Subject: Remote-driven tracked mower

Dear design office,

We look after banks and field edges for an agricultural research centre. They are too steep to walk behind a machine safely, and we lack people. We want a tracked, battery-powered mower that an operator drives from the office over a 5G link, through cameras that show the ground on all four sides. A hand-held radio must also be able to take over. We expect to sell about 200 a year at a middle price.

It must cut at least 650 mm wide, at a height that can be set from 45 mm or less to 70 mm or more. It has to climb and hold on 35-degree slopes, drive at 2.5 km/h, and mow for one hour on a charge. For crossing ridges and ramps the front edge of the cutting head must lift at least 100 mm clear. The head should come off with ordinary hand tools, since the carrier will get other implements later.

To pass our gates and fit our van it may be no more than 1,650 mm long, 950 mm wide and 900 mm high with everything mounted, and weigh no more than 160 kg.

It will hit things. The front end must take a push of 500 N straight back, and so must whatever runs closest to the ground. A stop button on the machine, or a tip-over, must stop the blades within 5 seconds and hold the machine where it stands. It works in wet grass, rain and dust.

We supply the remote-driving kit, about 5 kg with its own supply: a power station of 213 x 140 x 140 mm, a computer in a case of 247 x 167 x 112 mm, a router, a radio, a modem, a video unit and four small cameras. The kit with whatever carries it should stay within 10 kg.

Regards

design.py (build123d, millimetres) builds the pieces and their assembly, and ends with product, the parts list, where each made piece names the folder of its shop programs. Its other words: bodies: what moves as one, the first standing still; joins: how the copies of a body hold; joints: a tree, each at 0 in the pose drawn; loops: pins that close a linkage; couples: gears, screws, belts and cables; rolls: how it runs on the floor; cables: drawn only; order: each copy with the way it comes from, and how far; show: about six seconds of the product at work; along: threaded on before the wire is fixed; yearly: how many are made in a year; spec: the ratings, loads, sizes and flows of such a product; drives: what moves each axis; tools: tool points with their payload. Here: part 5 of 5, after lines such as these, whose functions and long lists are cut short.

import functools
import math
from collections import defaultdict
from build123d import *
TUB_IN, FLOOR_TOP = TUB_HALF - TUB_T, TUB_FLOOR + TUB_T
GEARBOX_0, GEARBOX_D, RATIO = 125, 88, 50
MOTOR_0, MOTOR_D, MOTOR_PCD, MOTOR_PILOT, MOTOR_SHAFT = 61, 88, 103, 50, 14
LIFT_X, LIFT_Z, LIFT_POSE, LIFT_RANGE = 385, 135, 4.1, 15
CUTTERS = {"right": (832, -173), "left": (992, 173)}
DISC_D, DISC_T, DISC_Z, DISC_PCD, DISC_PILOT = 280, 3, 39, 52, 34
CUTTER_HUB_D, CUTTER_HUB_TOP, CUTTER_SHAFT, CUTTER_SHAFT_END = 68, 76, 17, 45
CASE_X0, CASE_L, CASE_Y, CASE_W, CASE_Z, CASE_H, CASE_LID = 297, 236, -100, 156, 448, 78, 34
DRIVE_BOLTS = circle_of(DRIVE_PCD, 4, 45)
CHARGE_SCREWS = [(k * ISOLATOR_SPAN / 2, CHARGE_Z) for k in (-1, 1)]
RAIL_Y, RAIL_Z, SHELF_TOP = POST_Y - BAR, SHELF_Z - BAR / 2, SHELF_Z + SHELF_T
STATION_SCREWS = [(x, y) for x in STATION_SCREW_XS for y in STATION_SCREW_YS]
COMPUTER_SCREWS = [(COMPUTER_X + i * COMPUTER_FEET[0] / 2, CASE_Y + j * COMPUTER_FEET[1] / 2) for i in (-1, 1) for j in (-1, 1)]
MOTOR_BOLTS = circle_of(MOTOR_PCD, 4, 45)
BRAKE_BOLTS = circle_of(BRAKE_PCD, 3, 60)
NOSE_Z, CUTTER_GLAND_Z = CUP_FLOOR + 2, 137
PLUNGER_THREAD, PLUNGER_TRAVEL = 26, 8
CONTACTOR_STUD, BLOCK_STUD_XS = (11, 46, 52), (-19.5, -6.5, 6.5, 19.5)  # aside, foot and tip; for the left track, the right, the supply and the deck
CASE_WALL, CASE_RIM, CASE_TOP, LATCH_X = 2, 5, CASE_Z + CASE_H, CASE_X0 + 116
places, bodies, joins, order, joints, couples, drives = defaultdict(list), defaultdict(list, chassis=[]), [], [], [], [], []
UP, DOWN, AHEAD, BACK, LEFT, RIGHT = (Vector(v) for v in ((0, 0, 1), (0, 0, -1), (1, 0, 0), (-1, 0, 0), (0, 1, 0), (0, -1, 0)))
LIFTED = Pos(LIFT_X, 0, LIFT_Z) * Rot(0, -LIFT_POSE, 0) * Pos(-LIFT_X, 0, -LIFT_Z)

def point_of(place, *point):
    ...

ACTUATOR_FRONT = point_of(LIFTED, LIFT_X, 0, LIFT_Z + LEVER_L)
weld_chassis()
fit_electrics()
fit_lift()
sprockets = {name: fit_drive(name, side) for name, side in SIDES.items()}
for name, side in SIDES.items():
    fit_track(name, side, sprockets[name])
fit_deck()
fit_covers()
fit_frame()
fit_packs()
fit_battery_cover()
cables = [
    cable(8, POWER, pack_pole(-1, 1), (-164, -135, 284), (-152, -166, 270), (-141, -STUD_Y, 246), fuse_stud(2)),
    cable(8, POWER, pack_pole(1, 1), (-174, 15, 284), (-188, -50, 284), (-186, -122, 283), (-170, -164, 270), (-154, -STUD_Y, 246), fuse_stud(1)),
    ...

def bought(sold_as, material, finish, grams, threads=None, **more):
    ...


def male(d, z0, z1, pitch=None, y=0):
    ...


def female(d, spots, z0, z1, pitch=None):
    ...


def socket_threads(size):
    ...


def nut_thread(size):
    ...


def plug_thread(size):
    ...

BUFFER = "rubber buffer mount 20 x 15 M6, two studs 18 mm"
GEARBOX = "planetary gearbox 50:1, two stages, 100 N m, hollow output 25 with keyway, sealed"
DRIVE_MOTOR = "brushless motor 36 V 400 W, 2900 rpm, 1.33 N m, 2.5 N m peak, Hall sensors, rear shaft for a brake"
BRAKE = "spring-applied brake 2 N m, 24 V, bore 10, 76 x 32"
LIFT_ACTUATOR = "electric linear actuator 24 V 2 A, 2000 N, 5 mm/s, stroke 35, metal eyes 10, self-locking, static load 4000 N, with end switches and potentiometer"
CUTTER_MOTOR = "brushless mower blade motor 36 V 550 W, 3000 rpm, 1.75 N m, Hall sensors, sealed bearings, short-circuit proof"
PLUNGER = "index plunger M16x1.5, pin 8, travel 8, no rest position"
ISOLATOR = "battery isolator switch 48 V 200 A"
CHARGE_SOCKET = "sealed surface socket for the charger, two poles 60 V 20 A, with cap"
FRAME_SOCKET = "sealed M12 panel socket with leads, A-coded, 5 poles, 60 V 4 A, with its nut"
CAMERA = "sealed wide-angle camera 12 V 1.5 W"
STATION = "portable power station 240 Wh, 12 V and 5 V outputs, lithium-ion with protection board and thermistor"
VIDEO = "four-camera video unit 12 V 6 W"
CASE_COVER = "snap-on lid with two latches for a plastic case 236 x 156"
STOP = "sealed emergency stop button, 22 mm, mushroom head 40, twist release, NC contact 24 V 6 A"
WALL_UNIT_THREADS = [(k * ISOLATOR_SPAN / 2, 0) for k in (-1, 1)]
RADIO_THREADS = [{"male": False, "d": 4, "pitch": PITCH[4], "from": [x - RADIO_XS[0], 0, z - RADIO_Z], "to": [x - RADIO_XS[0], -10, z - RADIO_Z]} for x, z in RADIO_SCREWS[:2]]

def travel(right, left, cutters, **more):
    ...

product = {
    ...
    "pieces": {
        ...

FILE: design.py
        "Bore circlip 42": bought("bore circlip DIN 472 42 x 1.75, groove 44.5 x 1.85", "spring steel", "blackened steel", 5.4),
        "Seal sleeve": bought("hardened and ground inner ring LR 25 x 30 x 12.5", "bearing steel", "steel", 20),
        "Shaft seal": bought("rotary shaft seal 30 x 47 x 7, type AS, nbr", "rubber", "black rubber", 14),
        "Parallel key": bought("parallel key DIN6885 A 8 x 7 x 25, steel C45", "steel C45", "bright steel", 10),
        "Lift bush": bought("flanged plain bush 16 x 18 x 17, flange 24, plastic", "filled pa6 with solid lubricant", "dark grey plastic", 1.6),

        "Hitch pin": bought("clevis pin 12 x 28, 4.6 mm cross hole, zinc-plated", "steel", "zinc steel", 34),
        "Linch pin": bought("linch pin 4.5 x 32 with spring clip ring", "steel", "zinc steel", 9),
        "Slot nut": bought("T-slot nut for 20 x 20 profile, slot 6, M5, steel", "steel", "zinc steel", 2.5, female(5, [(0, 0)], -0.6, -5.4)),
        "Grommet": bought("rubber cable grommet, hole 20, bore 15, flange 24, panel 3 mm", "rubber", "black rubber", 2),
        "Case grommet": bought("slit sealing grommet, hole 20, panel 2 mm, for one 6 mm and two 4 mm leads", "rubber EPDM", "black rubber", 3),
        "Lid grommet": bought("slit sealing grommet, hole 20, panel 2 mm, for a 4 mm lead", "rubber EPDM", "light grey rubber", 3),
        "Seam strip": bought("self-adhesive EPDM sealing strip 24 x 2, cut to length", "rubber EPDM", "light grey rubber", 30),
        "Light pipe": bought("panel light pipe 3 x 30", "PC", "clear", 0.2),
        "Lead socket 4": bought("sealed M8 panel socket with pigtail, 4 poles, 30 V 3 A", "brass, nickel plated", "nickel", 5.8, socket_threads(8)),  # supply and stop circuit take two pins a pole
        "Lead socket 8": bought("sealed M8 panel socket with pigtail, 8 poles, 30 V 1.5 A", "brass, nickel plated", "nickel", 5.8, socket_threads(8)),  # so does the actuator's motor
        "Lead socket seal": bought("flat seal 10 x 13 x 1, EPDM", "rubber EPDM", "black rubber", 0.1),
        "Lead socket nut": bought("panel nut M10 x 0.75, 12 across flats", "brass, nickel plated", "nickel", 1, nut_thread(8)),
        "Lead plug 4": bought("angled M8 plug moulded on its lead, 4 poles, 30 V 3 A", "PA66 and brass", "black plastic", 6, plug_thread(8)),
        "Lead plug 8": bought("angled M8 plug moulded on its lead, 8 poles, 30 V 1.5 A", "PA66 and brass", "black plastic", 6, plug_thread(8)),
        "Frame socket": bought(FRAME_SOCKET, "brass, nickel plated", "nickel", 20, socket_threads(12)),
        "Frame socket seal": bought("flat seal 16 x 20 x 1, EPDM", "rubber EPDM", "black rubber", 0.2),
        "Frame socket nut": bought(FRAME_SOCKET, "brass, nickel plated", "nickel", 2.8, nut_thread(12)),
        "Frame plug": bought("straight M12 plug for two leads, A-coded, 5 poles, 60 V 4 A", "PA66 and brass", "dark grey plastic", 26, plug_thread(12)),
        "Lid spacer": bought("aluminium spacer M4 x 40, 8 outside", "aluminium", "aluminium", 3.9),
        "Buffer plate": bought(BUFFER, "steel", "zinc steel", 8.6, male(6, 0, -18)),
        "Buffer rubber": bought(BUFFER, "rubber", "black rubber", 3.9),
        "Track": bought("rubber track belt 120 x 60 x 27, steel cords and cores", "rubber", "black rubber", 6400),
        "Gearbox housing": bought(GEARBOX, "steel and aluminium", "aluminium", 2100, female(8, DRIVE_BOLTS, TUB_IN, TUB_IN - 10) + female(6, MOTOR_BOLTS, GEARBOX_0, GEARBOX_0 + 10)),
        "Gearbox output": bought(GEARBOX, "steel", "steel", 750),
        "Gearbox input": bought(GEARBOX, "steel", "steel", 250),
        "Drive motor": bought(DRIVE_MOTOR, "steel, copper and aluminium", "black paint", 1900, female(4, BRAKE_BOLTS, MOTOR_0, MOTOR_0 + 10)),
        "Drive rotor": bought(DRIVE_MOTOR, "steel", "steel", 700),
        "Brake body": bought(BRAKE, "mild steel S235", "zinc steel", 471),
        "Brake plate": bought(BRAKE, "mild steel S235", "grey steel", 126),
        "Brake disc": bought(BRAKE, "steel hub, aluminium disc with linings", "black plastic", 53),
        "Actuator housing": bought(LIFT_ACTUATOR, "aluminium and zinc", "aluminium", 400),
        "Actuator motor": bought(LIFT_ACTUATOR, "steel", "black paint", 273),
        "Actuator rod": bought(LIFT_ACTUATOR, "stainless steel", "chrome", 217),
        "Cutter motor": bought(CUTTER_MOTOR, "aluminium, steel and copper", "aluminium", 1700),
        "Cutter rotor": bought(CUTTER_MOTOR, "steel", "steel", 800, female(10, [(0, 0)], CUTTER_SHAFT_END, NOSE_Z)),
        "Plunger body": bought(PLUNGER, "steel", "zinc steel", 35, male(16, -1, -PLUNGER_THREAD, 1.5)),
        "Plunger pin": bought(PLUNGER, "steel pin with a pa6 knob", "black plastic", 35),
        "Track driver": bought("brushless motor driver 36 V, 15 A rated, 30 A peak, Hall inputs, sealed", "aluminium", "black anodised aluminium", 450),
        "Cutter driver": bought("brushless motor driver 36 V, 20 A rated, 40 A peak, Hall inputs, electric braking, sealed", "aluminium", "black anodised aluminium", 480),
        "Blade brake": bought("sealed dynamic brake for two brushless motors: relays closed at rest, 150 A inrush, resistors 0.15 ohm 1.5 kJ, coil 24 V 3.6 W", "aluminium", "black anodised aluminium", 560),
        "Contactor": bought("sealed DC contactor 48 V 150 A with precharge resistor, coil 24 V 3.6 W", "PBT-GF30", "black plastic", 240, male(8, *CONTACTOR_STUD[1:], y=CONTACTOR_STUD[0])),
        "Converter fuse": bought("stud fuse 58 V 10 A, for an M8 terminal", "PA6 and brass", "red plastic", 15, female(8, [(0, 0)], 0, 8)),
        "Distribution block": bought("two-pole distribution block 58 V 150 A, eight studs, with fuses of 30 A, 30 A and 70 A", "PBT-GF30", "black plastic", 180),
        "Converter": bought("sealed DC converter 36 V to 24 V 5 A", "aluminium", "aluminium", 260),
        "Receiver": bought("radio control receiver 2.4 GHz, 5 V 0.3 W, serial output", "ABS", "dark grey plastic", 25),
        "Tilt switch": bought("sealed tip-over switch 24 V 5 A, damped, opens past 50 degrees", "PA6-GF30", "black plastic", 60),
        "Isolator": bought(ISOLATOR, "PA6-GF30", "black plastic", 130, female(5, WALL_UNIT_THREADS, 0, -10)),
        "Isolator knob": bought(ISOLATOR, "PA6-GF30", "red plastic", 8),
        "Fuse holder": bought("three-way fuse holder with 58 V bolt-down fuses of 80 A, 80 A and 20 A", "PA6-GF30", "black plastic", 130, female(5, WALL_UNIT_THREADS, 0, -10)),
        "Charge socket": bought(CHARGE_SOCKET, "PA6-GF30", "black plastic", 60, female(5, [(y, 0) for y, _ in CHARGE_SCREWS], 0, 10)),
        "Charge cap": bought(CHARGE_SOCKET, "rubber EPDM", "black rubber", 6),
        "Battery pack": bought("lithium-ion battery pack 36 V 15 Ah, 540 Wh, 70 A, with protection board (BMS), current limiter for parallel use, and thermistor", "PC-ABS and cells", "dark grey plastic", 6500),
        "Pack plug": bought("keyed battery plug, two poles, 90 A", "PA6", "orange plastic", 30),
        "Deck socket": bought("sealed socket box, two poles 80 A and six signal pins, with two 40 A fuses", "PA6-GF30", "black plastic", 160),
        "Deck plug": bought("sealed keyed plug, two poles 80 A and six signal pins", "PA6-GF30", "orange plastic", 60),
        "Camera": bought(CAMERA, "aluminium", "black paint", 70, female(6, [(0, 0)], 0, 9)),
        "Camera lens": bought(CAMERA, "glass", "clear", 2),
        "Power station": bought(STATION, "PC-ABS and cells", "#161c26 plastic", 2800, female(5, STATION_SCREWS, SHELF_TOP, SHELF_TOP + 12)),
        "Station end panel": bought(STATION, "PC-ABS", "#b8302a plastic", 60),
        "Router": bought("5G router 12 V 8 W", "ASA", "white plastic", 300, RADIO_THREADS),
        "Control radio": bought("wireless LAN radio 5 V 3 W", "ASA", "white plastic", 220, RADIO_THREADS),
        "Modem": bought("5G modem 5 V 4 W with cradle", "PC", "#ecdfe2 plastic", 120),
        "Video unit": bought(VIDEO, "ABS", "black plastic", 420),
        "Video terminals": bought(VIDEO, "PA6", "#1d5c34 plastic", 25),
        "Computer case": bought("plastic case 236 x 156 x 78", "PP", "white plastic", 180),
        "Case lid": bought(CASE_COVER, "PP", "white plastic", 100),
        "Case latch": bought(CASE_COVER, "PP", "#d98a55 plastic", 4, flexible=True),
        "Computer": bought("fanless computer 12 V 10 W with video encoder", "aluminium", "black anodised aluminium", 520, female(4, COMPUTER_SCREWS, CASE_Z + CASE_WALL, CASE_Z + CASE_WALL + 10)),
        "Stop button body": bought(STOP, "PA6", "yellow plastic", 14, male(22, -0.5, -13, 1.5)),
        "Stop button head": bought(STOP, "PA6", "red plastic", 14),
        "Stop button nut": bought(STOP, "PA6", "grey plastic", 4, female(22, [(0, 0)], 0, 6, 1.5)),
        "Stop button contacts": bought(STOP, "PA6", "grey plastic", 17),
    },
    "bodies": bodies,
    "joins": joins,
    "joints": joints,
    "loops": [{"between": ["actuator rod", "lift"], "at": ACTUATOR_FRONT, "axis": LEFT}],  # the deck hangs on this pin at the rear of the lever's slot, which it leaves only over a bump
    "couples": couples,
    "drives": drives,
    "rolls": {"along": AHEAD, "wheels": []},  # it runs on its two belts, and no wheel touches the ground
    "tools": [{"on": "Deck shell-1", "at": point_of(LIFTED, CUTTERS["left"][0], 0, DISC_Z), "payload_kg": 0}],  # the deck carries nothing; the only payload is the camera frame, which is drawn
    "cables": cables,
    "order": order,
    "show": [
        {"move": travel(0, 0, 2), "seconds": 0.7},
        {"move": travel(900, 900, 10), "seconds": 2, "steady": True},
        {"move": travel(900, 900, 11), "seconds": 0.5},
        {"move": travel(900, 900, 11, lift=LIFT_RANGE - LIFT_POSE), "seconds": 1.1},
        {"move": travel(0, 0, 11), "seconds": 1.4},
        {"move": travel(0, 0, 11, lift=0), "seconds": 0.9},
    ],
    "spec": {
        "size": [1500, 820, 800],
        "grams": 125000,  # an estimate: 115 kg of mower with two packs, and 10 kg of frame and equipment
        "volts": 36, "watts": 1000, "run_hours": 1,
        "loads": [{"joint": "right drive", "newton_metres": 90}, {"on": "Bumper-1", "newtons": 500, "way": BACK}, {"on": "Skid-1", "newtons": 500, "way": BACK}],
    },
}
